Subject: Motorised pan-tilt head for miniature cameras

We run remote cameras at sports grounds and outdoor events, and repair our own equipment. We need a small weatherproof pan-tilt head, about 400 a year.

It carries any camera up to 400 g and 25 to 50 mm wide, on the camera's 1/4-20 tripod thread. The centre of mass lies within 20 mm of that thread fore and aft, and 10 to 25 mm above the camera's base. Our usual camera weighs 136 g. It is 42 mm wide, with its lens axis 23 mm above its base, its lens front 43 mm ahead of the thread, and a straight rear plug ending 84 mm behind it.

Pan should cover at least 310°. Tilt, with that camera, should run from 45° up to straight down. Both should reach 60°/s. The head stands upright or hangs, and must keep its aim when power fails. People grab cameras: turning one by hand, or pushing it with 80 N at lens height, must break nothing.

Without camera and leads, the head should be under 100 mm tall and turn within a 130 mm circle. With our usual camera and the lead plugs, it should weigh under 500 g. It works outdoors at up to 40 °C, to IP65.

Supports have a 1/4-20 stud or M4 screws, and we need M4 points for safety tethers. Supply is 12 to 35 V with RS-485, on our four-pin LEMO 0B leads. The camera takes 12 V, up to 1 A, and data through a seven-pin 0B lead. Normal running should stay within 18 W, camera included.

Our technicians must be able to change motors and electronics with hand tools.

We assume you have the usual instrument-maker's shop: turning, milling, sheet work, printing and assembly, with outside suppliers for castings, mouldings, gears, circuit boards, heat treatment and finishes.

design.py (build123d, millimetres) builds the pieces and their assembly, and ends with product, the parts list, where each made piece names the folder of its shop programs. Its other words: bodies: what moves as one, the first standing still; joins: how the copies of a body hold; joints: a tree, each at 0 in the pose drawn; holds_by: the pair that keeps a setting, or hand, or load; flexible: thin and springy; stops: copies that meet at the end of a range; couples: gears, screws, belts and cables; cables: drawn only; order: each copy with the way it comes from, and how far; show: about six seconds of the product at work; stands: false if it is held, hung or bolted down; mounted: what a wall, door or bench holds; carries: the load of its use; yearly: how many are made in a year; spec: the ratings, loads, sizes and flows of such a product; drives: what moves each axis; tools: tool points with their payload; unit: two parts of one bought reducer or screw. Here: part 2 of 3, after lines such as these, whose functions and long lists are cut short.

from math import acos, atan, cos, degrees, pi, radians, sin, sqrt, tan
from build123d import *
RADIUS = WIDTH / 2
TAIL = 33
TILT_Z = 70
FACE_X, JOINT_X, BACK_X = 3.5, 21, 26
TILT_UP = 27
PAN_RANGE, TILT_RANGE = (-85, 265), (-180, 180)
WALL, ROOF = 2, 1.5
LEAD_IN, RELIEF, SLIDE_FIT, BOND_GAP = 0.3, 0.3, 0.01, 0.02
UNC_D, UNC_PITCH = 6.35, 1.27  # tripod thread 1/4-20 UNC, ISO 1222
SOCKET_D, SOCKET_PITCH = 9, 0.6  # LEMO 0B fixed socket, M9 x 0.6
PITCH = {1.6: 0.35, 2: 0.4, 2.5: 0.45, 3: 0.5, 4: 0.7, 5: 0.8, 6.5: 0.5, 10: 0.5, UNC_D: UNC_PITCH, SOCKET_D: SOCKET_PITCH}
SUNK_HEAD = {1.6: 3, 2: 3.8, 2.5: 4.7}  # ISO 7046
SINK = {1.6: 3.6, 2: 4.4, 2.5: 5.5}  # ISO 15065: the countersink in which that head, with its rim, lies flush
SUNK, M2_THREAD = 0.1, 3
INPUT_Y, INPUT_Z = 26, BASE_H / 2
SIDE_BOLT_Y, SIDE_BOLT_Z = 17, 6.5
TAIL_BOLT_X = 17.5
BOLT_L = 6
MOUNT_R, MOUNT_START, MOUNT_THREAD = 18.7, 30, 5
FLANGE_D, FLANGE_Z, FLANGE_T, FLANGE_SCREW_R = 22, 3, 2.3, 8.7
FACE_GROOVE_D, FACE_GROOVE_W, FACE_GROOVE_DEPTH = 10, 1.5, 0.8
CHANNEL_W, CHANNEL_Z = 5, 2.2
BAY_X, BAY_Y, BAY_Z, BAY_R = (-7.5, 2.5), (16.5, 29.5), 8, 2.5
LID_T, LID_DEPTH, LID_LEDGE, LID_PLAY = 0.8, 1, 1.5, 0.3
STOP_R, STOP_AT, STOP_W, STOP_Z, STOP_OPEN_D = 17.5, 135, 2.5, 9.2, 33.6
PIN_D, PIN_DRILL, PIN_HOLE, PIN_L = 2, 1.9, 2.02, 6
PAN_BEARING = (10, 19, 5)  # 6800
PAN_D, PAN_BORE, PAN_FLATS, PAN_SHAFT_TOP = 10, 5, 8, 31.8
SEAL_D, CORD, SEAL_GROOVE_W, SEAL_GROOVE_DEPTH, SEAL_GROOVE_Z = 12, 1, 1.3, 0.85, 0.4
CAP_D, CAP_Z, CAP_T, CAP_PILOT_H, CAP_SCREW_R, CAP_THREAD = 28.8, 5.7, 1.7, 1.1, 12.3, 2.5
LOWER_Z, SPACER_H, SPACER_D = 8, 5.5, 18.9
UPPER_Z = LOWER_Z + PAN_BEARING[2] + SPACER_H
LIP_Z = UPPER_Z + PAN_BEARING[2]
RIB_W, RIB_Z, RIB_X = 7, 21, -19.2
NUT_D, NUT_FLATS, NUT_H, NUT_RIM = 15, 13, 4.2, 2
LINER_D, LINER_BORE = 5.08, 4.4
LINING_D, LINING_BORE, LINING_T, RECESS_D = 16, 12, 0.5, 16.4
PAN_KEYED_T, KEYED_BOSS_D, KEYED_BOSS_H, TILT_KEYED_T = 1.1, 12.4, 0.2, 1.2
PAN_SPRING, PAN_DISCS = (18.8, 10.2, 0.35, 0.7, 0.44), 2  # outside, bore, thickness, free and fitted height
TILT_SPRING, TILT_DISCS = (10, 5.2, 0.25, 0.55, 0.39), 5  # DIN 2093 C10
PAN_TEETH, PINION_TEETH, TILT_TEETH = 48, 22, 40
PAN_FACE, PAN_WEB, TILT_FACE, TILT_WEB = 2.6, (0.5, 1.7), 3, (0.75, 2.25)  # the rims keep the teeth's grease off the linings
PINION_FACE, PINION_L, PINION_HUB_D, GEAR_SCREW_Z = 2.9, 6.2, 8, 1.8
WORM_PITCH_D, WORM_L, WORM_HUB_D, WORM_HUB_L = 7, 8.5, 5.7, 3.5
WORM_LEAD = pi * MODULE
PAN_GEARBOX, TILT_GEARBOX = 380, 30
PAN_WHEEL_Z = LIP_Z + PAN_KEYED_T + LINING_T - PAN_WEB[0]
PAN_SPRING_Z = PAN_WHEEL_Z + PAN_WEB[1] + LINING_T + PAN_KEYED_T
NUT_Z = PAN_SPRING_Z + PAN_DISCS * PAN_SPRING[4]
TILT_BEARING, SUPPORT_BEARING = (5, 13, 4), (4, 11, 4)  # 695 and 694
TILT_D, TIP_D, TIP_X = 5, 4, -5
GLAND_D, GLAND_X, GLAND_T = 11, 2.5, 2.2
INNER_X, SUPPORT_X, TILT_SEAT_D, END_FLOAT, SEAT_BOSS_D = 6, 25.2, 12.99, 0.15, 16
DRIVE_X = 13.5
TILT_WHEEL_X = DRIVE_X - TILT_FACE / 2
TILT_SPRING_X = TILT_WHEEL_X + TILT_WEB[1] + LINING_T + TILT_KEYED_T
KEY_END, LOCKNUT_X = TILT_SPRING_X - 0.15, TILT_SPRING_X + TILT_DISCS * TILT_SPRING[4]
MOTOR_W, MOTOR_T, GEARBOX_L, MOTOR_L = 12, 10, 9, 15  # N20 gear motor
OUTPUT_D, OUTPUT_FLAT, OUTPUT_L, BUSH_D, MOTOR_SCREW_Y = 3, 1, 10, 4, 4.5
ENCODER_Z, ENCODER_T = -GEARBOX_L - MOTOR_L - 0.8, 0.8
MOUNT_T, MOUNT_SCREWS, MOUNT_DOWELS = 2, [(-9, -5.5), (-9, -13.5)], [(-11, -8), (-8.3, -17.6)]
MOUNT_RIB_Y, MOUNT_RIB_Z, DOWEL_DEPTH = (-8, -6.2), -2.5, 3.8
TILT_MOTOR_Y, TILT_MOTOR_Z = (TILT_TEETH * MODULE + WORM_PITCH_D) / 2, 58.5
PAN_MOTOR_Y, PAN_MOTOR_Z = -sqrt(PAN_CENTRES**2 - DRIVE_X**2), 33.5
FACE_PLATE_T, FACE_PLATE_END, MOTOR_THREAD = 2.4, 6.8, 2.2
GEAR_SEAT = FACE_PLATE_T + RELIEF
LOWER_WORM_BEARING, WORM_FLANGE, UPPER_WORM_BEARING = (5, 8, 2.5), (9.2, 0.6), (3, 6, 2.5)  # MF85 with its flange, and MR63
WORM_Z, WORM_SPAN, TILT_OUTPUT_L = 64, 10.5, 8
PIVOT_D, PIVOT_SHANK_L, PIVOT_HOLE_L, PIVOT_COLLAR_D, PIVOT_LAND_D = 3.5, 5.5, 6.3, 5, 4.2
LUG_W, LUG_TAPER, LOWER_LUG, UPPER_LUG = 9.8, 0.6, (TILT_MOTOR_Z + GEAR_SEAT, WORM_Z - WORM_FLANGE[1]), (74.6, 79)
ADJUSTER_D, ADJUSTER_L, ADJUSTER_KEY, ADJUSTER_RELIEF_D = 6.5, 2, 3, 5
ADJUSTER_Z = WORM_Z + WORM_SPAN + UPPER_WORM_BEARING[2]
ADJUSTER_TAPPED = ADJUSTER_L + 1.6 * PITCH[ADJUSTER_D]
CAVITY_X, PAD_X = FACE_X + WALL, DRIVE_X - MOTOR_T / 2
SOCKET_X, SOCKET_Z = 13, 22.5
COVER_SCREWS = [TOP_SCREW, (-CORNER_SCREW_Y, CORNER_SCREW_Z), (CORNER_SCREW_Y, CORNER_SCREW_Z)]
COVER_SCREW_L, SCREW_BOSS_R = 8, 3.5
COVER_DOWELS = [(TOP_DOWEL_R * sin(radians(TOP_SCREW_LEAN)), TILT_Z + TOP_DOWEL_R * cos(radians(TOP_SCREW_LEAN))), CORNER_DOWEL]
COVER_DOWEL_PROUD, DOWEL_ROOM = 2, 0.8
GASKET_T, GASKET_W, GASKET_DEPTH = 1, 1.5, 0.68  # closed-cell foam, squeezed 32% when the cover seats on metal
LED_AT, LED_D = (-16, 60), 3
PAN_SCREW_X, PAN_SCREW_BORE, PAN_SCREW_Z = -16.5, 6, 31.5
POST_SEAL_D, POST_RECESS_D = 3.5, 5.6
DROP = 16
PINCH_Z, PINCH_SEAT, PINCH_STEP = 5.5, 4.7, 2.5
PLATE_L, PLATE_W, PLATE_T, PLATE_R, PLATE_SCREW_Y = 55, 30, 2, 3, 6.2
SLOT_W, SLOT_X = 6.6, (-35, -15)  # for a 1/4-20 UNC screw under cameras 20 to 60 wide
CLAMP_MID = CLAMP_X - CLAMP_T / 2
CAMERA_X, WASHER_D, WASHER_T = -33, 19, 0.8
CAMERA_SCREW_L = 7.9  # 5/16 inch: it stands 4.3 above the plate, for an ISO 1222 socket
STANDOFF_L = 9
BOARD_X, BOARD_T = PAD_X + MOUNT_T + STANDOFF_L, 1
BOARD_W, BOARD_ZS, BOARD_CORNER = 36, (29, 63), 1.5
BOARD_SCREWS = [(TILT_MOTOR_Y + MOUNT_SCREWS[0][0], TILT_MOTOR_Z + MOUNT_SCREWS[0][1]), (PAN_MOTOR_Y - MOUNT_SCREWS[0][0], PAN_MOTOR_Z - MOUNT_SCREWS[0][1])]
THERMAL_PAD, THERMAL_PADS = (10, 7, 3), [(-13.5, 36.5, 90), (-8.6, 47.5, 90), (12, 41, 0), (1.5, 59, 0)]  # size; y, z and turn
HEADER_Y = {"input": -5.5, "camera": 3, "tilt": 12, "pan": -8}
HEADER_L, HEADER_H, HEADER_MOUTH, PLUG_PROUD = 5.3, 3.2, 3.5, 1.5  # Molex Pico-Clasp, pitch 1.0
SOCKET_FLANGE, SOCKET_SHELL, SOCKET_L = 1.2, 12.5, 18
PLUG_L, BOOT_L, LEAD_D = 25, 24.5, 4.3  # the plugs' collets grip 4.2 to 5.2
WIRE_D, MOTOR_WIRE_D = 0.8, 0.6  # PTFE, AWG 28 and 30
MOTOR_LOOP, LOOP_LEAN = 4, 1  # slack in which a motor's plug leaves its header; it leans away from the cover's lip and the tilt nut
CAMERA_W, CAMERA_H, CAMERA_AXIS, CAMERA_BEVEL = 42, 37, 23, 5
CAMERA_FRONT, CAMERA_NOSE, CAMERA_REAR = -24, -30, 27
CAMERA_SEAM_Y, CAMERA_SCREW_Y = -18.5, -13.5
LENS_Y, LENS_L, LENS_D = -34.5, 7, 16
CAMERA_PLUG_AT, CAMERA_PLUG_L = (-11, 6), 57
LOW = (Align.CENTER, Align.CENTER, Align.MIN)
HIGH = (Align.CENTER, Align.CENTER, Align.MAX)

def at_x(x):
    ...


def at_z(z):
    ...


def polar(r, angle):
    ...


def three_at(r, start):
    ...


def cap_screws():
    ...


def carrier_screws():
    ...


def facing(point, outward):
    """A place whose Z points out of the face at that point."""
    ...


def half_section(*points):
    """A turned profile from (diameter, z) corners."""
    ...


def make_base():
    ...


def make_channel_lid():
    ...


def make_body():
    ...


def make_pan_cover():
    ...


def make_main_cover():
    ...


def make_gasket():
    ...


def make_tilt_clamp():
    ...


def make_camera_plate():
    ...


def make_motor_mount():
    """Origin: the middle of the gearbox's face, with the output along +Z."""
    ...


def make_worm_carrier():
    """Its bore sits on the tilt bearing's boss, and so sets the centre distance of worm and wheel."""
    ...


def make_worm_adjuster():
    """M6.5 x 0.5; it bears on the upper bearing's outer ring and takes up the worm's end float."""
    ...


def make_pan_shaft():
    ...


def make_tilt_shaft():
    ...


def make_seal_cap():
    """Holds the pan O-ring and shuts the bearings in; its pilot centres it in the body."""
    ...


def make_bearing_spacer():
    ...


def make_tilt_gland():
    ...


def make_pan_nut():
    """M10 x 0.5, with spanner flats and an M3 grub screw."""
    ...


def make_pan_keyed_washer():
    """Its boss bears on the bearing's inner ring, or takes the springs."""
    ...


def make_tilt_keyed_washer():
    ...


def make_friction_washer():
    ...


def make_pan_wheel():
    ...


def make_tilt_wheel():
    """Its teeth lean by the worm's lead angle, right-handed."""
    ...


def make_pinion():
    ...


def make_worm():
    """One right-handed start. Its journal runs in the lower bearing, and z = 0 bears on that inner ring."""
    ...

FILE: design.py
def worm_pivot_profile():
    """The journal's end and the shank's end, each from its tip to the collar, as (diameter, z)."""
    journal_d, shank_d, land = UPPER_WORM_BEARING[0] - SLIDE_FIT, PIVOT_D - BOND_GAP, WORM_SPAN - WORM_L
    top = land + UPPER_WORM_BEARING[2] - RELIEF
    return ([(journal_d - 2 * LEAD_IN, top), (journal_d, top - LEAD_IN), (journal_d, land), (PIVOT_LAND_D, land), (PIVOT_LAND_D, land - RELIEF), (PIVOT_COLLAR_D, land - RELIEF)],
            [(shank_d - 2 * LEAD_IN, -PIVOT_SHANK_L), (shank_d, LEAD_IN - PIVOT_SHANK_L), (shank_d, 0), (PIVOT_COLLAR_D, 0)])


def make_worm_pivot():
    """The worm's upper journal, which goes in through the bearing's seat once the worm stands between the lugs."""
    journal_end, shank_end = worm_pivot_profile()
    with BuildPart() as pivot:
        revolve(half_section((0, -PIVOT_SHANK_L), *shank_end, *journal_end[::-1], (0, journal_end[0][1])), Axis.Z)
    return pivot.part


def make_control_board():
    """X and Y are the upright's width and height."""
    with BuildPart() as board:
        with BuildSketch() as outline:
            with Locations((0, sum(BOARD_ZS) / 2)):
                Rectangle(BOARD_W, BOARD_ZS[1] - BOARD_ZS[0])
            chamfer(outline.vertices(), BOARD_CORNER)
            with Locations(*BOARD_SCREWS):
                Circle(2.2 / 2, mode=Mode.SUBTRACT)
        extrude(amount=BOARD_T)
    return board.part


# ================================================================ bought: drives
def make_gearbox():
    with BuildPart() as box:
        for z, t in ((0, 1), (-4.2, 0.6), (0.8 - GEARBOX_L, 0.8)):
            with BuildSketch(at_z(z)):
                RectangleRounded(MOTOR_T, MOTOR_W, 0.8)
            extrude(amount=-t)
        with Locations((3.7, 4.7), (-3.7, -4.7)):
            Cylinder(1, GEARBOX_L, align=HIGH)
        for s, levels in ((1, (-3, -6.6)), (-1, (-3.3, -5.4))):
            with Locations((2.4 * s, -3 * s)):
                Cylinder(0.5, GEARBOX_L, align=HIGH)
            with Locations(*[(2.4 * s, -3 * s, z) for z in levels]):
                Cylinder(2.2, 0.7, align=HIGH)
        Cylinder(BUSH_D / 2, 0.7, align=LOW)
        Hole(OUTPUT_D / 2 + 0.02)
        with Locations((0, -MOTOR_SCREW_Y), (0, MOTOR_SCREW_Y)):
            Cylinder(1.3, MOTOR_THREAD, align=HIGH)
            Cylinder(1.6 / 2, MOTOR_THREAD, align=HIGH, mode=Mode.SUBTRACT)
    return box.part


def make_gearbox_shaft(length):
    with BuildPart() as shaft:
        revolve(half_section((0, -6), (OUTPUT_D, -6), (OUTPUT_D, length - LEAD_IN), (OUTPUT_D - 2 * LEAD_IN, length), (0, length)), Axis.Z)
        with Locations((OUTPUT_FLAT + 1, 0, 2)):
            Box(2, OUTPUT_D, length, align=LOW, mode=Mode.SUBTRACT)
    return shaft.part


def make_motor_stator():
    with BuildPart() as stator:
        with BuildSketch(at_z(-GEARBOX_L)):
            Circle(MOTOR_W / 2)
            Rectangle(MOTOR_T, MOTOR_W, mode=Mode.INTERSECT)
        extrude(amount=-MOTOR_L)
        with Locations((0, 0, -GEARBOX_L - 1)):
            Cylinder(4, MOTOR_L - 2.5, align=HIGH, mode=Mode.SUBTRACT)
        Hole(0.52)
        with Locations(*[(0, s * 4.6, -GEARBOX_L - MOTOR_L) for s in (-1, 1)]):
            Box(1.5, 0.3, 1.6, align=HIGH)
    return stator.part


def make_motor_rotor():
    """Pinion, armature and commutator on a 1 mm shaft that runs on to the encoder."""
    front, tail = -GEARBOX_L, ENCODER_Z - 3.5
    with BuildPart() as rotor:
        revolve(half_section((0, front + 2.5), (2.6, front + 2.5), (2.6, front + 0.5), (1, front + 0.5), (1, front - 1.2), (7.5, front - 1.2), (7.5, front - 10.5),
                             (2.5, front - 10.5), (2.5, front - 13.3), (1, front - 13.3), (1, tail), (0, tail)), Axis.Z)
    return rotor.part


def make_encoder_board():
    """Soldered to the motor's terminals; two Hall sensors and the terminal strip of its lead."""
    with BuildPart() as board:
        with BuildSketch(at_z(ENCODER_Z)):
            RectangleRounded(MOTOR_T, MOTOR_W, 1)
            Circle(1.5, mode=Mode.SUBTRACT)
            with Locations((0, -4.6), (0, 4.6)):
                Rectangle(1.5, 0.3, mode=Mode.SUBTRACT)
        extrude(amount=ENCODER_T)
        with Locations(*[Pos(*polar(3.2, a), ENCODER_Z) * Rot(0, 0, a) for a in (135, 225)]):
            Box(1.5, 2.9, 1, align=HIGH)
        with Locations((4.3, 0, ENCODER_Z)):
            Box(1.2, 6.4, 0.6, align=HIGH)
    return board.part


def make_encoder_magnet():
    with BuildPart() as magnet:
        with Locations((0, 0, ENCODER_Z - 1.5)):
            Cylinder(3.5, 2, align=HIGH)
            Hole(0.5)
    return magnet.part


# ================================================================ bought: bearings, seals, springs and fasteners
def ball_track(bore, outside, width, play=0.0):
    """The ring that the balls sweep."""
    with BuildPart() as track:
        with Locations((0, 0, width / 2)):
            Torus((bore + outside) / 4, 0.15 * (outside - bore) + play)
    return track.part


def make_inner_ring(bore, outside, width):
    with BuildPart() as ring:
        Cylinder(bore / 2 + (outside - bore) / 6, width, align=LOW)
        Hole(bore / 2)
        chamfer(ring.edges().filter_by(GeomType.CIRCLE).sort_by(SortBy.RADIUS)[:2], 0.15)
        add(ball_track(bore, outside, width, play=0.03), mode=Mode.SUBTRACT)
    return ring.part


def make_outer_ring(bore, outside, width, flange=None):
    section = (outside - bore) / 3
    gap, lip = bore + section + 0.06, outside - section
    with BuildPart() as ring:
        revolve(half_section((gap, 0.2), (lip, 0.2), (lip, 0), (outside - 0.3, 0), (outside, 0.15), (outside, width - 0.15),
                             (outside - 0.3, width), (lip, width), (lip, width - 0.2), (gap, width - 0.2)), Axis.Z)
        add(ball_track(bore, outside, width))
        if flange:
            revolve(half_section((lip, width - flange[1]), (flange[0], width - flange[1]), (flange[0], width), (lip, width)), Axis.Z)
    return ring.part


def make_o_ring(bore):
    with BuildPart() as ring:
        Torus((bore + CORD) / 2, CORD / 2)
    return ring.part


def make_wire_bush():
    """Its flared end hangs in the mouth of the pan shaft."""
    mouth = PAN_SHAFT_TOP - FLANGE_Z - 0.5
    with BuildPart() as bush:
        revolve(half_section((LINER_BORE, 0), (LINER_D, 0), (LINER_D, mouth), (LINER_D + 1.6, mouth + 0.8), (LINER_BORE + 1.8, mouth + 1), (LINER_BORE, mouth + 0.1)), Axis.Z)
    return bush.part


def make_disc_spring(outside, bore, thickness, free, fitted):
    """At its free height: the nut presses it down to the fitted one."""
    with BuildPart() as spring:
        revolve(half_section((outside, 0), (outside, thickness), (bore + 0.4, free), (bore, free), (bore, free - thickness), (outside - 0.4, 0)), Axis.Z)
    return spring.part


def make_cap_screw(d, length, head_d, key):
    with BuildPart() as screw:
        revolve(half_section((0, -length), (0.76 * d, -length), (d, 0.12 * d - length), (d, 0), (head_d, 0), (head_d, 0.9 * d), (head_d - 0.2 * d, d), (0, d)), Axis.Z)
        with BuildSketch(at_z(d)):
            RegularPolygon(key / 2, 6, major_radius=False)
        extrude(amount=-0.55 * d, mode=Mode.SUBTRACT)
    return screw.part


def make_camera_screw():
    """1/4-20 UNC x 5/16 socket cap screw with a knurled head."""
    head_d = 9.5
    with BuildPart() as screw:
        add(make_cap_screw(UNC_D, CAMERA_SCREW_L, head_d, 4.76))
        with BuildSketch(at_z(0.8)):
            with PolarLocations(head_d / 2, 30):
                RegularPolygon(0.2, 4)
        extrude(amount=UNC_D, mode=Mode.SUBTRACT)
    return screw.part


def make_sunk_screw(d, length):
    """ISO 7046, cross recessed; the length includes the head."""
    head = SUNK_HEAD[d]
    with BuildPart() as screw:
        revolve(half_section((0, -length), (0.8 * d, -length), (d, 0.1 * d - length), (d, (d - SINK[d]) / 2), (head, (head - SINK[d]) / 2), (head, 0), (0, 0)), Axis.Z)
        for plane in (Plane.XZ, Plane.YZ):
            with BuildSketch(plane):
                Polygon((-0.3 * head, 0), (-0.15 * d, -0.5 * d), (0.15 * d, -0.5 * d), (0.3 * head, 0), align=None)
            extrude(amount=0.12 * d, both=True, mode=Mode.SUBTRACT)
    return screw.part


def make_set_screw(d, length, key):
    with BuildPart() as screw:
        revolve(half_section((0, -length), (0.76 * d, -length), (d, 0.12 * d - length), (d, 0), (0, 0)), Axis.Z)
        with BuildSketch():
            RegularPolygon(key / 2, 6, major_radius=False)
        extrude(amount=-0.4 * d, mode=Mode.SUBTRACT)
    return screw.part


def make_locknut():
    """ISO 7040 M5."""
    with BuildPart() as nut:
        with BuildSketch():
            RegularPolygon(4, 6, major_radius=False)
        extrude(amount=6.2)
        revolve(half_section((5, 0), (8, 0), (9.3, 0.5), (9.3, 4.2), (8, 4.7), (7.5, 4.7), (7.5, 5.6), (6.4, 6.2), (5, 6.2)), Axis.Z, mode=Mode.INTERSECT)
    return nut.part


def make_standoff():
    with BuildPart() as standoff:
        with BuildSketch():
            RegularPolygon(3.5 / 2, 6, major_radius=False)
        extrude(amount=STANDOFF_L)
        Cylinder(2 / 2, 5, align=HIGH)
        with Locations((0, 0, STANDOFF_L)):
            Cylinder(2 / 2, 5, align=HIGH, mode=Mode.SUBTRACT)
    return standoff.part


def make_pin():
    with BuildPart() as pin:
        Cylinder(PIN_D / 2, PIN_L, align=LOW)
        chamfer(pin.edges().filter_by(GeomType.CIRCLE), 0.2)
    return pin.part


def make_camera_washer():
    with BuildPart() as washer:
        Cylinder(WASHER_D / 2, WASHER_T, align=LOW)
        chamfer(washer.edges().filter_by(GeomType.CIRCLE), 0.15)
        Hole(SLOT_W / 2)
    return washer.part


# ================================================================ bought: connectors and lamp
def contacts(poles):
    """Contact places of a LEMO 0B insert."""
    return [polar(1.3, 25 + 90 * k) for k in range(4)] if poles == 4 else [polar(1.5, 15 + 60 * k) for k in range(6)] + [(0, 0)]


def make_socket(poles):
    """The panel's face is z = 0."""
    with BuildPart() as socket:
        revolve(half_section((0, -9), (7, -9), (7, SOCKET_FLANGE), (9.2, SOCKET_FLANGE), (10, SOCKET_FLANGE - 0.4), (10, 0), (SOCKET_D, 0), (SOCKET_D, -8.5),
                             (7.8, -8.5), (7.8, -SOCKET_SHELL), (5.5, -SOCKET_SHELL), (5.5, -SOCKET_SHELL - 2), (0, -SOCKET_SHELL - 2)), Axis.Z)
        with Locations(*[(x, y, -SOCKET_L) for x, y in contacts(poles)]):
            Cylinder(0.45, 4, align=LOW)
    return socket.part


def make_plug():
    """Push-pull plug with its chequered release sleeve; z = 0 is the socket's mouth."""
    sleeve_d, grip_from, grip_l, rows = 9.5, 3.3, 10.2, 6
    with BuildPart() as plug:
        revolve(half_section((0, -10), (7, -10), (7, 0), (8.5, 0), (8.5, grip_from - 0.5), (sleeve_d, grip_from), (sleeve_d, grip_from + grip_l), (7.4, grip_from + grip_l),
                             (7.4, 14.2), (8.8, 14.2), (8.8, 16), (8, 16), (8, 16.3), (8.7, 16.3), (8.7, PLUG_L), (6.4, PLUG_L), (6.4, PLUG_L + 3), (0, PLUG_L + 3)), Axis.Z)
        for z in (grip_from + grip_l * k / rows for k in range(1, rows)):
            revolve(half_section((sleeve_d - 0.7, z), (sleeve_d + 0.2, z - 0.35), (sleeve_d + 0.2, z + 0.35)), Axis.Z, mode=Mode.SUBTRACT)
        with BuildSketch(at_z(grip_from - 0.5)):
            with PolarLocations(sleeve_d / 2, 14, start_angle=10):
                RegularPolygon(0.3, 4)
        extrude(amount=grip_l + 0.5, mode=Mode.SUBTRACT)
        for z, length, flats in ((14.2, 1.8, 8), (PLUG_L - 2.5, 2.5, 7)):
            with Locations(*[(0, s * (flats / 2 + 1), z) for s in (-1, 1)]):
                Box(sleeve_d, 2, length, align=LOW, mode=Mode.SUBTRACT)
    return plug.part


def make_bend_relief():
    with BuildPart() as boot:
        with BuildSketch(Plane.XZ) as section:
            Polygon((3.08, 0), (4.4, 0), (4.4, 4.5), (3.7, 8), (2.8, BOOT_L), (LEAD_D / 2, BOOT_L), (LEAD_D / 2, 3), (3.08, 3), align=None)
            fillet(section.vertices().filter_by_position(Axis.Y, 4, 9), 10)
        revolve(axis=Axis.Z)
    return boot.part


def make_header(poles):
    """Side entry; the mouth is at y = 0 and faces -Y."""
    with BuildPart() as header:
        Box(poles + 2, HEADER_L, HEADER_H, align=(Align.CENTER, Align.MIN, Align.MIN))
        with Locations((0, 0, HEADER_H / 2)):
            Box(poles + 1, HEADER_MOUTH, 2, align=(Align.CENTER, Align.MIN, Align.CENTER), mode=Mode.SUBTRACT)
            Box(2, HEADER_MOUTH, 1.3, align=(Align.CENTER, Align.MIN, Align.MIN), mode=Mode.SUBTRACT)
    return header.part


def make_wire_plug(poles):
    """With its key on top."""
    with BuildPart() as plug:
        with Locations((0, 0, HEADER_H / 2)):
            Box(poles + 1.06, HEADER_MOUTH, 2, align=(Align.CENTER, Align.MIN, Align.CENTER))
            Box(2, HEADER_MOUTH, 1.3, align=(Align.CENTER, Align.MIN, Align.MIN))
            Box(poles + 2, PLUG_PROUD, 2.6, align=(Align.CENTER, Align.MAX, Align.CENTER))
    return plug.part


def make_thermal_pad():
    """At its free thickness; the parts under it press in by 10 to 27%."""
    with BuildPart() as pad:
        Box(*THERMAL_PAD, align=HIGH)
    return pad.part


def make_led_lens():
    """A light pipe over the board's blue LED; z = 0 is the cover's face."""
    with BuildPart() as lens:
        with BuildSketch(Plane.XZ):
            with BuildLine():
                Polyline((0, 1), (0, -4), (LED_D / 2 - 0.2, -4), (LED_D / 2 - 0.03, -3), (LED_D / 2 - 0.03, 0), (LED_D / 2 + 0.2, 0))
                TangentArc((0, 1), (LED_D / 2 + 0.2, 0), tangent=(1, 0))
            make_face()
        revolve(axis=Axis.Z)
    return lens.part


# ================================================================ the camera, sold separately
def camera_side():
    top = CAMERA_H / 2
    with BuildSketch() as side:
        with BuildLine():
            ThreePointArc((CAMERA_FRONT, top), (CAMERA_NOSE, 0), (CAMERA_FRONT, -top))
            Polyline((CAMERA_FRONT, -top), (CAMERA_REAR, -top), (CAMERA_REAR, top), (CAMERA_FRONT, top))
        make_face()
        fillet(side.vertices(), 5)
    return side.sketch


def make_camera():
    """Origin: on the lens axis, over the tripod thread."""
    side = CAMERA_W / 2
    with BuildPart() as camera:
        extrude(at_x(0) * camera_side(), side - CAMERA_BEVEL, both=True)
        with BuildSketch(mode=Mode.PRIVATE) as panel:
            add(camera_side())
            offset(amount=-2.5)
        for s in (-1, 1):
            loft([at_x(s * (side - CAMERA_BEVEL)) * camera_side(), at_x(s * side) * panel.sketch], ruled=True)
        fillet(camera.edges().filter_by(Plane.YZ), 1.5)
        with Locations(facing((0, LENS_Y, 0), (0, 1, 0))):
            Cone(LENS_D / 2 + 0.5, 13, 8, align=LOW)
        with Locations((0, 0, -CAMERA_AXIS)):
            Cone(8.5, 10, CAMERA_AXIS - CAMERA_H / 2, align=LOW)
            Cylinder(UNC_D / 2, 8, align=LOW, mode=Mode.SUBTRACT)
        # Seam and screw of each side panel
        for s in (-1, 1):
            with BuildSketch(at_x(s * side)):
                with BuildLine():
                    Polyline((CAMERA_SEAM_Y, CAMERA_H / 2), (CAMERA_SEAM_Y, 3), (CAMERA_SCREW_Y, 3))
                    ThreePointArc((CAMERA_SCREW_Y, 3), (CAMERA_SCREW_Y + 3, 0), (CAMERA_SCREW_Y, -3))
                    Polyline((CAMERA_SCREW_Y, -3), (CAMERA_SEAM_Y, -3), (CAMERA_SEAM_Y, -CAMERA_H / 2))
                trace(line_width=0.3)
                with Locations((CAMERA_SCREW_Y, 0)):
                    Circle(2)
                    Circle(1.7, mode=Mode.SUBTRACT)
                    Rectangle(2, 0.5)
                    Rectangle(0.5, 2)
            extrude(amount=0.3, both=True, mode=Mode.SUBTRACT)
        with Locations(facing((CAMERA_PLUG_AT[0], CAMERA_REAR, CAMERA_PLUG_AT[1]), (0, 1, 0))):
            Cylinder(3.5, 5, align=HIGH, mode=Mode.SUBTRACT)
    return camera.part


def make_camera_lens():
    with BuildPart() as lens:
        revolve(half_section((0, 0), (LENS_D - 1, 0), (LENS_D - 1, LENS_L - 3), (LENS_D, LENS_L - 2.5), (LENS_D, LENS_L - 0.3), (LENS_D - 0.6, LENS_L),
                             (LENS_D - 3, LENS_L), (LENS_D - 4, LENS_L - 0.8), (0, LENS_L - 0.8)), Axis.Z)
    return lens.part


def make_camera_glass():
    r = LENS_D / 2 - 2
    with BuildPart() as glass:
        with BuildSketch(Plane.XZ):
            with BuildLine():
                Polyline((0, 2), (0, 0), (r, 0))
                TangentArc((0, 2), (r, 0), tangent=(1, 0))
            make_face()
        revolve(axis=Axis.Z)
    return glass.part


def make_camera_end_plug():
    """The moulded twelve-pin plug of the camera lead."""
    with BuildPart() as plug:
        revolve(half_section((0, -5), (7, -5), (7, 0), (11, 0), (11, 19), (14, 19), (15.5, 21), (15.5, 37), (12, 41), (11, CAMERA_PLUG_L - 3),
                             (8, CAMERA_PLUG_L), (0, CAMERA_PLUG_L)), Axis.Z)
    return plug.part


# ================================================================ places
def on_tilt_axis(x):
    return Pos(x, 0, TILT_Z) * Rot(0, 90, 0)


def disc_places(spring, count, rim_first):
    """A stack in series along Z: every other disc is turned over."""
    free, fitted = spring[3:]
    return [Pos(0, 0, k * fitted) * (Pos(0, 0, free) * Rot(180, 0, 0) if k % 2 == rim_first else Pos()) for k in range(count)]


def header_place(name):
    """Three headers face down at the board's lower edge, the pan motor's up at its upper edge."""
    up = name == "pan"
    return Location(at_x(BOARD_X + BOARD_T)) * Pos(HEADER_Y[name], BOARD_ZS[up]) * Rot(0, 0, 180 * up)


CRADLE = Pos(0, 0, TILT_Z) * Rot(-TILT_UP, 0, 0)
CAMERA = CRADLE * Pos(CAMERA_X, 0, CAMERA_AXIS - DROP)
CAMERA_END = CAMERA * facing((CAMERA_PLUG_AT[0], CAMERA_REAR, CAMERA_PLUG_AT[1]), (0, 1, 0))
TILT_DRIVE = Pos(DRIVE_X, TILT_MOTOR_Y, TILT_MOTOR_Z)
PAN_DRIVE = Pos(DRIVE_X, PAN_MOTOR_Y, PAN_MOTOR_Z) * Rot(180, 0, 0)
DRIVES = (PAN_DRIVE, TILT_DRIVE)
WORM = Pos(DRIVE_X, TILT_MOTOR_Y, WORM_Z)
INPUT = Location(Plane((-RADIUS, INPUT_Y, INPUT_Z), x_dir=(0, 0, 1), z_dir=(-1, 0, 0)))
OUTPUT = Location(Plane((SOCKET_X, RADIUS, SOCKET_Z), x_dir=(0, 0, 1), z_dir=(0, 1, 0)))
# The wheels float in their clutches, and stand where their teeth mesh.
MESH_ANGLE = degrees(atan(PAN_MOTOR_Y / DRIVE_X))
PAN_WHEEL_TURN = MESH_ANGLE * (1 + PINION_TEETH / PAN_TEETH) + 180 / PAN_TEETH
TILT_WHEEL_TURN = -((TILT_Z - WORM_Z) / WORM_LEAD - 0.75) * 360 / TILT_TEETH

if __name__ == "__main__":
    pan_inner, pan_outer = make_inner_ring(*PAN_BEARING), make_outer_ring(*PAN_BEARING)
    lining, pan_keyed, pan_disc, tilt_disc = make_friction_washer(), make_pan_keyed_washer(), make_disc_spring(*PAN_SPRING), make_disc_spring(*TILT_SPRING)
    flange_screw, carrier_screw, cover_screw, small_screw = make_sunk_screw(2.5, 5), make_sunk_screw(2, 5), make_sunk_screw(2.5, COVER_SCREW_L), make_sunk_screw(1.6, 4)
    safety_bolt, plate_screw = make_cap_screw(4, BOLT_L, 7, 3), make_cap_screw(3, 8, 5.5, 2.5)
    m2_screw, thermal_pad = make_cap_screw(2, 5, 3.8, 1.5), make_thermal_pad()
    mount, dowel, standoff, washer = make_motor_mount(), make_pin(), make_standoff(), make_camera_washer()
    gearbox, stator, rotor = make_gearbox(), make_motor_stator(), make_motor_rotor()
    encoder, magnet, plug, boot = make_encoder_board(), make_encoder_magnet(), make_plug(), make_bend_relief()
    power_header, power_plug, motor_header, motor_plug = make_header(4), make_wire_plug(4), make_header(6), make_wire_plug(6)
    foot_x, dowel_x, under_plate = MOUNT_T - MOTOR_T / 2, DOWEL_ROOM - MOTOR_T / 2 - DOWEL_DEPTH, -DROP - PLATE_T

    assembly = Compound(children=[
        Pos(0, 0, 0) * make_base(),  # Base-1
        Pos(0, 0, LID_DEPTH - LID_T) * make_channel_lid(),  # Channel lid-1
        Pos(0, 0, 0) * make_pan_shaft(),  # Pan shaft-1
        Pos(0, 0, FLANGE_Z + FACE_GROOVE_DEPTH / 2) * make_o_ring(FACE_GROOVE_D - CORD),  # Flange O-ring-1
        *[facing((x, y, SUNK), (0, 0, -1)) * flange_screw for x, y in three_at(FLANGE_SCREW_R, MOUNT_START)],  # Flange screw

        facing((-RADIUS, SIDE_BOLT_Y, SIDE_BOLT_Z), (-1, 0, 0)) * safety_bolt,  # Safety bolt-1
        facing((TAIL_BOLT_X, TAIL, INPUT_Z), (0, 1, 0)) * safety_bolt,  # Safety bolt-2
        INPUT * make_socket(4),  # Input socket-1
        OUTPUT * make_socket(7),  # Camera socket-1
        INPUT * Pos(0, 0, SOCKET_FLANGE) * plug,  # Input plug-1
        OUTPUT * Pos(0, 0, SOCKET_FLANGE) * plug,  # Camera plug-1
        *[place * Pos(0, 0, SOCKET_FLANGE + PLUG_L) * boot for place in (INPUT, OUTPUT)],  # Bend relief

        Pos(0, 0, 0) * make_body(),  # Body-1
        *[Pos(0, 0, z) * pan_inner for z in (LOWER_Z, UPPER_Z)],  # Pan bearing inner
        *[Pos(0, 0, z) * pan_outer for z in (LOWER_Z, UPPER_Z)],  # Pan bearing outer
        Pos(0, 0, UPPER_Z - SPACER_H) * make_bearing_spacer(),  # Bearing spacer-1
        Pos(0, 0, CAP_Z) * make_seal_cap(),  # Seal cap-1
        Pos(0, 0, CAP_Z + CAP_T + CAP_PILOT_H + FACE_GROOVE_DEPTH / 2) * make_o_ring(PAN_BEARING[1]),  # Cap O-ring-1
        Pos(0, 0, CAP_Z + SEAL_GROOVE_Z + SEAL_GROOVE_W / 2) * make_o_ring(SEAL_D),  # Pan O-ring-1
        *[facing((x, y, CAP_Z + SUNK), (0, 0, -1)) * small_screw for x, y in cap_screws()],  # Seal cap screw
        Pos(*polar(STOP_R, STOP_AT), STOP_Z + RELIEF) * make_pin(),  # Stop pin-1
        Pos(0, 0, LIP_Z + PAN_KEYED_T) * Rot(180, 0, 0) * pan_keyed,  # Pan keyed washer-1
        Pos(0, 0, PAN_SPRING_Z - PAN_KEYED_T) * pan_keyed,  # Pan keyed washer-2
        *[Pos(0, 0, PAN_WHEEL_Z + z) * lining for z in (PAN_WEB[0] - LINING_T, PAN_WEB[1])],  # Friction washer
        Pos(0, 0, PAN_WHEEL_Z) * Rot(0, 0, PAN_WHEEL_TURN) * make_pan_wheel(),  # Pan wheel-1
        *[Pos(0, 0, PAN_SPRING_Z) * place * pan_disc for place in disc_places(PAN_SPRING, PAN_DISCS, rim_first=False)],  # Pan disc spring
        Pos(0, 0, NUT_Z) * make_pan_nut(),  # Pan nut-1
        facing((0, -PAN_FLATS / 2 - 3, NUT_Z + NUT_H / 2), (0, -1, 0)) * make_set_screw(3, 3, 1.5),  # Grub screw-1
        Pos(0, 0, FLANGE_Z) * make_wire_bush(),  # Wire bush-1

        on_tilt_axis(0) * make_tilt_shaft(),  # Tilt shaft-1
        on_tilt_axis(GLAND_X) * make_tilt_gland(),  # Tilt gland-1
        on_tilt_axis(GLAND_X + GLAND_T - SEAL_GROOVE_W / 2) * make_o_ring(TILT_D),  # Tilt O-ring-1
        on_tilt_axis(INNER_X) * make_inner_ring(*TILT_BEARING),  # Tilt bearing inner-1
        on_tilt_axis(INNER_X) * make_outer_ring(*TILT_BEARING),  # Tilt bearing outer-1
        on_tilt_axis(SUPPORT_X) * make_inner_ring(*SUPPORT_BEARING),  # Support bearing inner-1
        on_tilt_axis(SUPPORT_X) * make_outer_ring(*SUPPORT_BEARING),  # Support bearing outer-1
        *[on_tilt_axis(TILT_WHEEL_X + x) * lining for x in (TILT_WEB[0] - LINING_T, TILT_WEB[1])],  # Friction washer
        on_tilt_axis(TILT_WHEEL_X) * Rot(0, 0, TILT_WHEEL_TURN) * make_tilt_wheel(),  # Tilt wheel-1
        on_tilt_axis(TILT_SPRING_X - TILT_KEYED_T) * make_tilt_keyed_washer(),  # Tilt keyed washer-1
        *[on_tilt_axis(TILT_SPRING_X) * place * tilt_disc for place in disc_places(TILT_SPRING, TILT_DISCS, rim_first=True)],  # Tilt disc spring
        on_tilt_axis(LOCKNUT_X) * make_locknut(),  # Tilt locknut-1

        *[drive * mount for drive in DRIVES],  # Motor mount
        *[PAN_DRIVE * facing((dowel_x, *p), (1, 0, 0)) * dowel for p in MOUNT_DOWELS],  # Mount dowel
        TILT_DRIVE * facing((FACE_X - DRIVE_X + 0.3, *MOUNT_DOWELS[0]), (1, 0, 0)) * dowel,  # Mount dowel-3
        TILT_DRIVE * facing((dowel_x, *MOUNT_DOWELS[1]), (1, 0, 0)) * dowel,  # Mount dowel-4
        *[drive * facing((foot_x, *MOUNT_SCREWS[0]), (1, 0, 0)) * standoff for drive in DRIVES],  # Standoff
        *[drive * facing((foot_x, *MOUNT_SCREWS[1]), (1, 0, 0)) * m2_screw for drive in DRIVES],  # Mount screw
        *[drive * Pos(0, s * MOTOR_SCREW_Y, FACE_PLATE_T - SUNK) * small_screw for drive in DRIVES for s in (-1, 1)],  # Motor screw
        PAN_DRIVE * gearbox,  # Pan gearbox-1
        PAN_DRIVE * make_gearbox_shaft(OUTPUT_L),  # Pan gearbox shaft-1
        PAN_DRIVE * stator,  # Pan motor stator-1
        PAN_DRIVE * rotor,  # Pan motor rotor-1
        TILT_DRIVE * gearbox,  # Tilt gearbox-1
        TILT_DRIVE * make_gearbox_shaft(TILT_OUTPUT_L),  # Tilt gearbox shaft-1
        TILT_DRIVE * stator,  # Tilt motor stator-1
        TILT_DRIVE * rotor,  # Tilt motor rotor-1
        *[drive * encoder for drive in DRIVES],  # Encoder board
        *[drive * magnet for drive in DRIVES],  # Encoder magnet
        PAN_DRIVE * Pos(0, 0, GEAR_SEAT) * make_pinion(),  # Pinion-1
        PAN_DRIVE * facing((OUTPUT_FLAT + 2, 0, GEAR_SEAT + GEAR_SCREW_Z), (1, 0, 0)) * make_set_screw(2, 2, 0.9),  # Gear set screw-1
        WORM * make_worm(),  # Worm-1
        WORM * Pos(0, 0, WORM_L) * make_worm_pivot(),  # Worm pivot-1
        Pos(0, 0, 0) * make_worm_carrier(),  # Worm carrier-1
        *[facing((PAD_X + MOUNT_T, *p), (1, 0, 0)) * carrier_screw for p in carrier_screws()],  # Carrier screw
        WORM * Pos(0, 0, -LOWER_WORM_BEARING[2]) * make_inner_ring(*LOWER_WORM_BEARING),  # Lower worm bearing inner-1
        WORM * Pos(0, 0, -LOWER_WORM_BEARING[2]) * make_outer_ring(*LOWER_WORM_BEARING, WORM_FLANGE),  # Lower worm bearing outer-1
        WORM * Pos(0, 0, WORM_SPAN) * make_inner_ring(*UPPER_WORM_BEARING),  # Upper worm bearing inner-1
        WORM * Pos(0, 0, WORM_SPAN) * make_outer_ring(*UPPER_WORM_BEARING),  # Upper worm bearing outer-1
        Pos(DRIVE_X, TILT_MOTOR_Y, ADJUSTER_Z) * make_worm_adjuster(),  # Worm adjuster-1

        Location(at_x(BOARD_X)) * make_control_board(),  # Control board-1
        *[facing((BOARD_X + BOARD_T, *p), (1, 0, 0)) * m2_screw for p in BOARD_SCREWS],  # Board screw
        *[header_place(name) * power_header for name in ("input", "camera")],  # Power header
        *[header_place(name) * power_plug for name in ("input", "camera")],  # Power plug
        *[header_place(name) * motor_header for name in ("pan", "tilt")],  # Motor header
        *[header_place(name) * motor_plug for name in ("pan", "tilt")],  # Motor plug

        *[facing((JOINT_X + COVER_DOWEL_PROUD - PIN_L, *p), (1, 0, 0)) * dowel for p in COVER_DOWELS],  # Cover dowel
        Location(at_x(JOINT_X + (GASKET_DEPTH - GASKET_T) / 2)) * make_gasket(),  # Gasket-1
        Pos(0, 0, 0) * make_main_cover(),  # Main cover-1
        *[Location(at_x(BACK_X - ROOF)) * Pos(y, z) * Rot(0, 0, turn) * thermal_pad for y, z, turn in THERMAL_PADS],  # Thermal pad
        *[facing((BACK_X - SUNK, *p), (1, 0, 0)) * cover_screw for p in COVER_SCREWS],  # Main cover screw
        facing((BACK_X, *LED_AT), (1, 0, 0)) * make_led_lens(),  # LED lens-1
        Pos(0, 0, 0) * make_pan_cover(),  # Pan cover-1
        Pos(PAN_SCREW_X, 0, RIB_Z + FACE_GROOVE_DEPTH / 2) * make_o_ring(POST_SEAL_D),  # Post O-ring-1
        Pos(PAN_SCREW_X, 0, PAN_SCREW_Z) * make_cap_screw(3, 16, 5.5, 2.5),  # Pan cover screw-1

        CRADLE * make_tilt_clamp(),  # Tilt clamp-1
        CRADLE * facing((CLAMP_MID, PINCH_SEAT, PINCH_Z), (0, 1, 0)) * make_cap_screw(3, 10, 5.5, 2.5),  # Pinch screw-1
        CRADLE * Pos(0, 0, under_plate) * make_camera_plate(),  # Camera plate-1
        *[CRADLE * facing((CLAMP_MID, s * PLATE_SCREW_Y, under_plate), (0, 0, -1)) * plate_screw for s in (-1, 1)],  # Plate screw
        *[CRADLE * Pos(CAMERA_X, 0, under_plate - k * WASHER_T) * washer for k in (1, 2)],  # Camera washer
        CRADLE * facing((CAMERA_X, 0, under_plate - 2 * WASHER_T), (0, 0, -1)) * make_camera_screw(),  # Camera screw-1
        CAMERA * make_camera(),  # Camera-1
        CAMERA * facing((0, LENS_Y, 0), (0, -1, 0)) * make_camera_lens(),  # Camera lens-1
        CAMERA * facing((0, LENS_Y - LENS_L + 0.8, 0), (0, -1, 0)) * make_camera_glass(),  # Camera glass-1
        CAMERA_END * make_camera_end_plug(),  # Camera end plug-1
    ])


# ================================================================ wiring
def spot(place, x=0.0, y=0.0, z=0.0):
    return (place * Pos(x, y, z)).position


def run(bodies, corners, radius):
    """Points and directions of a wire that follows the corners with bends of that radius; bodies names the carrier of each corner."""
    corners = [Vector(c) for c in corners]
    ways = [(b - a).normalized() for a, b in zip(corners, corners[1:])]
    points = [(bodies[0], corners[0], ways[0])]
    for body, corner, a, b in zip(bodies[1:], corners[1:-1], ways, ways[1:]):
        back = radius * tan(radians(a.get_angle(b)) / 2)
        points += [(body, corner - a * back, a), (body, corner + b * back, b)]
    points.append((bodies[-1], corners[-1], ways[-1]))
    return [[body, list(point), list(way)] for body, point, way in points]


def plug_pin(name, pin, poles):
    return spot(header_place(name), pin - (poles + 1) / 2, -PLUG_PROUD, HEADER_H / 2)


CORES = ["blue", "green", "yellow", "red"]  # 1 ground, 2 data A, 3 data B, 4 supply
MOTOR_CORES = ["red", "black", "blue", "yellow", "white", "green"]  # motor 1, motor 2, 3.3 V, A, B, ground


def input_wire(k):
    """From the input socket along the base, up the hollow shaft where it twists, and round the board's edge."""
    pin = (2, 3, 1, 4)[k]  # the socket's contacts count round its insert, in the same sense as the camera socket's
    cup = spot(INPUT, *contacts(4)[1 - pin], -SOCKET_L)
    lane, channel_z = 0.95 * (k - 1.5), (LID_DEPTH + CHANNEL_Z) / 2
    x, y = [(-1, -0.55), (-0.35, 0.15), (0.35, -1.2), (1.05, 0.8)][k]
    across, end = 0.9 + 1.3 * y, plug_pin("input", pin, 4)
    over_z, down_x, under_z = 34.6 - 0.6 * x, 16, 20.5 + 1.3 * y
    corners = [cup, (lane, cup.Y, cup.Z), (lane, BAY_Y[0] + 2, channel_z), (x, y, channel_z), (x, y, over_z), (7, across + 1, over_z),
               (down_x, across - 1.5, over_z), (down_x, across - 2.7, under_z), (end.X, end.Y, under_z), end]
    return {"d": WIRE_D, "finish": f"{CORES[pin - 1]} plastic", "through": run(["base"] * 4 + ["body"] * 6, corners, 3.2 * WIRE_D)}


def camera_wire(k):
    cup = [spot(OUTPUT, *contacts(7)[n], -SOCKET_L) for n in (3, 2, 1, 0)][k]
    end = plug_pin("camera", k + 1, 4)
    turn_y = cup.Y - 4.8 + 0.3 * k
    return {"d": WIRE_D, "finish": f"{CORES[k]} plastic", "through": run(["body"] * 4, [cup, (cup.X, turn_y, cup.Z), (end.X, end.Y, cup.Z), end], 3.2 * WIRE_D)}


def motor_wire(name, drive, k):
    start, end = spot(drive, 4.3, k - 2.5, ENCODER_Z - 0.6), plug_pin(name, k + 1, 6)
    turn_y, turn_z = end.Y - LOOP_LEAN, end.Z + (MOTOR_LOOP if name == "pan" else -MOTOR_LOOP)
    return {"d": MOTOR_WIRE_D, "finish": f"{MOTOR_CORES[k]} plastic",
            "through": run(["body"] * 4, [start, (start.X, turn_y, turn_z), (end.X, turn_y, turn_z), end], 3.2 * MOTOR_WIRE_D)}


LEAD_START, LEAD_OUT = SOCKET_FLANGE + PLUG_L + 3, SOCKET_FLANGE + PLUG_L + BOOT_L
CAMERA_BACK = spot(CAMERA_END, z=1) - spot(CAMERA_END)
INPUT_LEAD = [["base", list(spot(INPUT, z=LEAD_START)), [-1, 0, 0]], ["base", list(spot(INPUT, z=LEAD_OUT)), [-1, 0, 0]], ["base", [-95, 34, 4], [-0.8, 0.6, -0.1]]]
# The camera lead's loop is long enough to flex in wide bends through the whole tilt range
CAMERA_LEAD = [["body", list(spot(OUTPUT, z=LEAD_START)), [0, 1, 0]], ["body", list(spot(OUTPUT, z=LEAD_OUT)), [0, 1, 0]],
               ["body", [26, 193, 15], [-1, 0.65, 0]], ["body", [-10, 200, 19], [-1, -0.25, 0.35]], ["body", [-41, 160, 32], [-0.35, -1, 0.15]],
               ["camera", list(spot(CAMERA_END, z=CAMERA_PLUG_L)), list(-CAMERA_BACK)]]


# ================================================================ product
def made(name, material, finish, **more):
    return {name: {"folder": name.lower().replace(" ", "_"), "material": material, "finish": finish, **more}}


def thread(male, d, start, end, at=(0, 0)):
    return {"male": male, "d": d, "pitch": PITCH[d], "from": [*at, start], "to": [*at, end]}


def sunk_screw(d, length):
    return {"bought": f"countersunk screw DIN 965 A2, M{d} x {length}", "material": "stainless steel 304", "finish": "stainless steel",
            "threads": [thread(True, d, (d - SINK[d]) / 2, -length)]}


def bearing(name, size, grams):
    return {f"{name} {ring}": {"bought": f"ball bearing {size}", "material": "bearing steel 100Cr6", "finish": "steel", "grams": grams * share}
            for ring, share in (("inner", 0.35), ("outer", 0.65))}


def gear_motor(axis, ratio, shaft_l, shaft_grams):
    unit = {"bought": f"N20 DC motor 12 V 1 W with {ratio}:1 steel spur gearbox, shaft 3 x {shaft_l}"}
    return {f"{axis} gearbox": {**unit, "finish": "brass", "grams": 3, "threads": [thread(False, 1.6, 0, -MOTOR_THREAD, (0, s * MOTOR_SCREW_Y)) for s in (-1, 1)]},
            f"{axis} gearbox shaft": {**unit, "finish": "steel", "grams": shaft_grams},
            f"{axis} motor stator": {**unit, "finish": "zinc steel", "grams": 4},
            f"{axis} motor rotor": {**unit, "finish": "copper", "grams": 2}}


def copies(name, *numbers):
    return [f"{name}-{n}" for n in numbers]


def rings(name, n=1):
    return [f"{name} outer-{n}", f"{name} inner-{n}"]


def put(names, way, travel):
    return {"put": [names] if isinstance(names, str) else names, "from": way, "travel": travel}


def over_pan_shaft(name, z):
    """In from the pan cover's side, over the shaft's end and down."""
    return {"put": [name], "path": [[0, 0, PAN_SHAFT_TOP + 0.15 - z], [-45, 0, 0]]}


def drive_group(axis, n, out, *gear_steps):
    back = [-v for v in out]
    return {"group": f"{axis.lower()} drive", "steps": [
        {"put": [f"{axis} gearbox-1", f"{axis} gearbox shaft-1", f"{axis} motor stator-1", f"{axis} motor rotor-1"]},
        put(f"Encoder board-{n}", back, 8), put(f"Encoder magnet-{n}", back, 6), put(f"Motor mount-{n}", out, 30),
        put(copies("Motor screw", 2 * n - 1, 2 * n), out, 14), *gear_steps]}


UP, DOWN, OUTBOARD, INBOARD, REAR = [0, 0, 1], [0, 0, -1], [1, 0, 0], [-1, 0, 0], [0, 1, 0]
PAN_STACK, TILT_STACK = copies("Pan disc spring", *range(1, PAN_DISCS + 1)), copies("Tilt disc spring", *range(1, TILT_DISCS + 1))
DOWELS, PADS = copies("Mount dowel", 1, 2, 3, 4) + copies("Cover dowel", 1, 2), copies("Thermal pad", 1, 2, 3, 4)
PLATE_UP = spot(CRADLE, z=1) - spot(CRADLE)
CAMERA_SEAT = list(spot(CRADLE, CAMERA_X, 0, -DROP))
ALUMINIUM, STAINLESS, BRASS, BLACK = "aluminium 6061-T6", "stainless steel 303", "brass C360", "black anodised"
SHAFT_STEEL, STRONG_ALUMINIUM = "stainless steel 420", "aluminium 7075-T6"
A2 = {"material": "stainless steel 304", "finish": "stainless steel"}
CAMERA_UNIT = {"bought": "miniature HD camera 12 V 3 W"}  # no part of the head but its payload, sold separately

product = {
    "name": "Miniature pan-tilt camera head",
    "yearly": 400,
    "pieces": {
        **made("Base", ALUMINIUM, BLACK),
        **made("Channel lid", ALUMINIUM, BLACK),
        **made("Body", ALUMINIUM, BLACK),
        **made("Pan cover", ALUMINIUM, BLACK),
        **made("Main cover", ALUMINIUM, BLACK),
        **made("Tilt clamp", STRONG_ALUMINIUM, BLACK),
        **made("Camera plate", STRONG_ALUMINIUM, BLACK),
        **made("Seal cap", ALUMINIUM, BLACK),
        **made("Tilt gland", ALUMINIUM, BLACK),
        **made("Motor mount", ALUMINIUM, "aluminium"),
        **made("Worm carrier", ALUMINIUM, "aluminium", threads=[thread(False, ADJUSTER_D, UPPER_LUG[1], UPPER_LUG[1] - ADJUSTER_TAPPED, (DRIVE_X, TILT_MOTOR_Y))]),
        **made("Worm adjuster", BRASS, "brass", threads=[thread(True, ADJUSTER_D, 0, ADJUSTER_L)]),
        **made("Bearing spacer", ALUMINIUM, "aluminium"),
        **made("Gasket", "foam", "black rubber"),  # closed-cell EPDM
        **made("Pan shaft", STAINLESS, "stainless steel", threads=[thread(True, PAN_D, PAN_SHAFT_TOP, PAN_SPRING_Z)]),
        **made("Tilt shaft", SHAFT_STEEL, "stainless steel"),
        **made("Pan nut", BRASS, "brass", threads=[thread(False, PAN_D, 0, NUT_H)]),
        **made("Pan wheel", BRASS, "brass"),
        **made("Tilt wheel", BRASS, "brass"),
        **made("Pinion", STAINLESS, "stainless steel"),
        **made("Worm", STAINLESS, "stainless steel"),
        **made("Worm pivot", STAINLESS, "stainless steel"),
        **made("Pan keyed washer", STAINLESS, "stainless steel"),
        **made("Tilt keyed washer", STAINLESS, "stainless steel"),
        **made("Friction washer", "phenolic laminate", "#7a4a28 plastic"),
        **made("Control board", "FR4", "green plastic"),
        **gear_motor("Pan", PAN_GEARBOX, OUTPUT_L, 0.8),
        **gear_motor("Tilt", TILT_GEARBOX, TILT_OUTPUT_L, 0.7),
        "Encoder board": {"bought": "Hall quadrature encoder 3.3 V for N20 motors", "finish": "green plastic", "grams": 0.4},
        "Encoder magnet": {"bought": "six-pole encoder magnet 7 x 2, bore 1", "finish": "dark grey plastic", "grams": 0.3},
        **bearing("Pan bearing", "6800ZZ 10 x 19 x 5", 5),
        **bearing("Tilt bearing", "695ZZ 5 x 13 x 4", 2.3),
        **bearing("Support bearing", "694ZZ 4 x 11 x 4", 1.8),
        **bearing("Lower worm bearing", "MF85ZZ 5 x 8 x 2.5, flanged", 0.42),
        **bearing("Upper worm bearing", "MR63ZZ 3 x 6 x 2.5", 0.28),
        "Pan O-ring": {"bought": "ORING 12x1", "material": "rubber NBR"},
        "Flange O-ring": {"bought": "ORING 9x1", "material": "rubber NBR"},
        "Cap O-ring": {"bought": "ORING 19x1", "material": "rubber NBR"},
        "Tilt O-ring": {"bought": "ORING 5x1", "material": "rubber NBR"},
        "Post O-ring": {"bought": "ORING 3.5x1", "material": "rubber NBR"},
        "Pan disc spring": {"bought": "bearing preload disc spring 18.8 x 10.2 x 0.35", "material": "spring steel", "finish": "blackened steel", "flexible": True},
        "Tilt disc spring": {"bought": "disc spring DIN 2093 10 x 5.2 x 0.25", "material": "spring steel", "finish": "blackened steel", "flexible": True},
        "Wire bush": {"bought": "PTFE sleeve 5.1 x 4.4, one end flared", "material": "PTFE", "finish": "white plastic"},
        "Tilt locknut": {"bought": "ISO7040 M5"},
        "Grub screw": {"bought": "brass-tipped grub screw M3 x 3", **A2, "threads": [thread(True, 3, 0, -3)]},  # locks on flat or thread alike
        "Gear set screw": {"bought": "ISO4026 M2x2", **A2},
        "Stop pin": {"bought": "hardened dowel pin ISO 8734 C1, 2 x 6", "material": SHAFT_STEEL, "finish": "stainless steel"},
        "Mount dowel": {"bought": "ISO2338 2x6", **A2},
        "Cover dowel": {"bought": "ISO2338 2x6", **A2},
        "Safety bolt": {"bought": "ISO4762 M4x6", **A2},
        "Pan cover screw": {"bought": "ISO4762 M3x16", **A2},
        "Pinch screw": {"bought": "ISO4762 M3x10", **A2},
        "Plate screw": {"bought": "ISO4762 M3x8", **A2},
        "Mount screw": {"bought": "ISO4762 M2x5", **A2},
        "Board screw": {"bought": "ISO4762 M2x5", **A2},
        "Flange screw": sunk_screw(2.5, 5),
        "Main cover screw": sunk_screw(2.5, COVER_SCREW_L),
        "Seal cap screw": sunk_screw(1.6, 4),
        "Carrier screw": sunk_screw(2, 5),
        "Motor screw": sunk_screw(1.6, 4),
        "Standoff": {"bought": "hexagon spacer M2 x 9, male-female", "material": "brass C360", "finish": "brass",
                     "threads": [thread(True, 2, 0, -5), thread(False, 2, STANDOFF_L, STANDOFF_L - 5)]},
        "Camera screw": {"bought": "socket cap screw 1/4-20 UNC x 5/16", **A2, "threads": [thread(True, UNC_D, 0, -CAMERA_SCREW_L)]},
        "Camera washer": {"bought": "wide washer 6.6 x 19 x 0.8", "material": "mild steel S235", "finish": "zinc steel"},
        "Input socket": {"bought": "LEMO EGG.0B.304 socket, 4 pins, 7 A", "finish": "chrome", "grams": 3.5, "threads": [thread(True, SOCKET_D, 0, -8.5)]},
        "Camera socket": {"bought": "LEMO EGG.0B.307 socket, 7 pins, 2.5 A", "finish": "chrome", "grams": 3.5, "threads": [thread(True, SOCKET_D, 0, -8.5)]},
        "Input plug": {"bought": "LEMO FGG.0B.304.CLAD52Z plug", "finish": "chrome", "grams": 9},
        "Camera plug": {"bought": "LEMO FGG.0B.307.CLAD52Z plug", "finish": "chrome", "grams": 9},
        "Bend relief": {"bought": "LEMO GMA.0B.040.DN bend relief", "material": "TPU", "finish": "black plastic"},
        "Camera end plug": {"bought": "moulded 12-pin camera plug", "finish": "black plastic", "grams": 14},
        "Power header": {"bought": "Pico-Clasp header, 4 poles, 2 A", "finish": "white plastic", "grams": 0.12},
        "Power plug": {"bought": "Pico-Clasp plug, 4 poles, 2 A", "finish": "white plastic", "grams": 0.08},
        "Motor header": {"bought": "Pico-Clasp header, 6 poles, 1.5 A", "finish": "white plastic", "grams": 0.15},
        "Motor plug": {"bought": "Pico-Clasp plug, 6 poles, 1.5 A", "finish": "white plastic", "grams": 0.1},
        "Thermal pad": {"bought": "soft thermal gap pad 10 x 7 x 3, 3 W/mK, self-adhesive on one face", "material": "silicone", "finish": "#8fa3b8 plastic", "grams": 0.6},
        "LED lens": {"bought": "flanged light pipe 3 x 4", "material": "PC", "finish": "#5f7fe8 plastic"},
        "Camera": {**CAMERA_UNIT, "finish": "#b9b9bb paint", "grams": 130, "threads": [thread(False, UNC_D, -CAMERA_AXIS, 8 - CAMERA_AXIS)]},
        "Camera lens": {**CAMERA_UNIT, "finish": "#a8a8aa paint", "grams": 5},
        "Camera glass": {**CAMERA_UNIT, "finish": "#9a9ac8 plastic", "grams": 1},
    },
    # Each wheel is held to its shaft only by its clutch, and slips on it at 0.2 N m
    "bodies": {
        "base": ["Base-1"],
        "body": ["Body-1", *copies("Pan bearing outer", 1, 2), "Bearing spacer-1", "Seal cap-1", "Cap O-ring-1", "Pan O-ring-1", *copies("Seal cap screw", 1, 2, 3, 4), "Stop pin-1",
                 "Tilt gland-1", "Tilt O-ring-1", "Tilt bearing outer-1", "Support bearing outer-1",
                 "Worm carrier-1", "Worm adjuster-1", "Lower worm bearing outer-1", "Upper worm bearing outer-1", *DOWELS,
                 "Pan gearbox-1", "Pan motor stator-1", "Tilt gearbox-1", "Tilt motor stator-1", *copies("Motor screw", 1, 2, 3, 4),
                 *[f"{name}-{n}" for name in ("Motor mount", "Carrier screw", "Mount screw", "Standoff", "Encoder board", "Board screw",
                                              "Power header", "Power plug", "Motor header", "Motor plug") for n in (1, 2)],
                 "Control board-1", "Camera socket-1", "Camera plug-1", "Bend relief-2",
                 "Gasket-1", "Main cover-1", *PADS, *copies("Main cover screw", 1, 2, 3), "LED lens-1", "Pan cover-1", "Post O-ring-1", "Pan cover screw-1"],
        "cradle": ["Tilt shaft-1", "Tilt bearing inner-1", "Support bearing inner-1", *copies("Friction washer", 3, 4), "Tilt wheel-1", "Tilt keyed washer-1",
                   *TILT_STACK, "Tilt locknut-1", "Tilt clamp-1", "Pinch screw-1", "Camera plate-1", *copies("Plate screw", 1, 2)],
        "camera": ["Camera screw-1", *copies("Camera washer", 1, 2), "Camera-1", "Camera lens-1", "Camera glass-1", "Camera end plug-1"],
        "pinion": ["Pan gearbox shaft-1", "Pinion-1", "Gear set screw-1"],
        "worm": ["Worm-1", "Worm pivot-1", "Lower worm bearing inner-1", "Upper worm bearing inner-1"],
        "tilt output": ["Tilt gearbox shaft-1"],
        "pan rotor": ["Pan motor rotor-1", "Encoder magnet-1"],
        "tilt rotor": ["Tilt motor rotor-1", "Encoder magnet-2"],
    },
    "joins": [
        ["Channel lid-1", "Base-1", "glue"],  # silicone
        ["Pan cover-1", "Body-1", "glue"],  # a film of silicone, beside its screw
        ["Stop pin-1", "Body-1", "glue"],  # retaining compound, which seals its hole too
        *[[ring, "Body-1", "glue"] for ring in copies("Pan bearing outer", 1, 2)],  # retaining compound, cured with the stack pushed up to the lip
        *[[pin, "Body-1", "glue"] for pin in DOWELS],  # retaining compound
        ["Worm pivot-1", "Worm-1", "glue"],  # retaining compound; it carries no torque, and its collar takes the thrust
        ["Wire bush-1", "Pan shaft-1", "press"],
        ["Tilt gland-1", "Body-1", "glue"],  # retaining compound
        ["Tilt bearing outer-1", "Body-1", "press"],
        ["LED lens-1", "Main cover-1", "glue"],  # clear epoxy
        *[[pad, "Main cover-1", "glue"] for pad in PADS],  # its own adhesive face
        ["Input socket-1", "Base-1", "glue"],  # sealant on thread and flange; the contacts are potted
        ["Camera socket-1", "Body-1", "glue"],  # likewise
        ["Tilt clamp-1", "Tilt shaft-1", "clamp"],
        ["Input plug-1", "Input socket-1", "press"],  # a push-pull latch
        ["Camera plug-1", "Camera socket-1", "press"],  # a push-pull latch
        ["Bend relief-1", "Input plug-1", "press"],  # stretched over a ridge of the collet nut
        ["Bend relief-2", "Camera plug-1", "press"],  # stretched over a ridge of the collet nut
        ["Camera end plug-1", "Camera-1", "press"],  # a latching plug
        *[join for n, axis in ((1, "Pan"), (2, "Tilt")) for join in (
            [f"Encoder board-{n}", f"{axis} motor stator-1", "solder"],
            [f"Encoder magnet-{n}", f"{axis} motor rotor-1", "press"])],
        *[join for kind in ("Power", "Motor") for n in (1, 2) for join in (
            [f"{kind} header-{n}", "Control board-1", "solder"],
            [f"{kind} plug-{n}", f"{kind} header-{n}", "press"])],  # keyed plugs with a latch
    ],
    "joints": [
        {"name": "pan", "type": "hinge", "on": "base", "moves": "body", "at": [0, 0, UPPER_Z], "axis": UP, "range": list(PAN_RANGE)},
        {"name": "tilt", "type": "hinge", "on": "body", "moves": "cradle", "at": [INNER_X, 0, TILT_Z], "axis": INBOARD, "range": list(TILT_RANGE)},
        {"name": "pinion", "type": "hinge", "on": "body", "moves": "pinion", "at": list(spot(PAN_DRIVE)), "axis": UP},
        {"name": "worm", "type": "hinge", "on": "body", "moves": "worm", "at": list(spot(WORM)), "axis": UP},
        {"name": "tilt output", "type": "hinge", "on": "body", "moves": "tilt output", "at": list(spot(TILT_DRIVE)), "axis": UP},
        {"name": "pan rotor", "type": "hinge", "on": "body", "moves": "pan rotor", "at": list(spot(PAN_DRIVE, z=-GEARBOX_L)), "axis": UP},
        {"name": "tilt rotor", "type": "hinge", "on": "body", "moves": "tilt rotor", "at": list(spot(TILT_DRIVE, z=-GEARBOX_L)), "axis": UP},
        {"name": "camera shift", "type": "slide", "on": "cradle", "moves": "camera", "at": CAMERA_SEAT, "axis": OUTBOARD,
         "range": [SLOT_X[0] - CAMERA_X, TIP_X - CAMERA_W / 2 - CAMERA_X], "holds_by": ["Camera washer-1", "Camera plate-1"]},
    ],
    "stops": [{"joint": "pan", "at": end, "between": ["Stop pin-1", "Base-1"]} for end in PAN_RANGE],
    "couples": [
        {"follows": "pinion", "drive": "pan", "ratio": PAN_TEETH / PINION_TEETH, "between": ["Pinion-1", "Pan wheel-1"]},
        {"follows": "worm", "drive": "tilt", "ratio": TILT_TEETH, "between": ["Worm-1", "Tilt wheel-1"]},
        {"follows": "tilt output", "drive": "worm", "ratio": 1, "between": ["Tilt gearbox shaft-1", "Worm-1"]},  # the flat in the D socket
        {"follows": "pan rotor", "drive": "pinion", "ratio": PAN_GEARBOX, "between": ["Pan motor rotor-1", "Pan gearbox shaft-1"], "unit": True},
        {"follows": "tilt rotor", "drive": "tilt output", "ratio": TILT_GEARBOX, "between": ["Tilt motor rotor-1", "Tilt gearbox shaft-1"], "unit": True},
    ],
    # Peak is the torque at which the clutches slip.
    "drives": [{"joint": axis.lower(), "by": [f"{axis} motor stator-1", f"{axis} motor rotor-1"], "rated": 0.15, "peak": 0.2, "speed": 60} for axis in ("Pan", "Tilt")],
    "tools": [{"on": "Camera plate-1", "at": CAMERA_SEAT, "payload_kg": 0.4}],
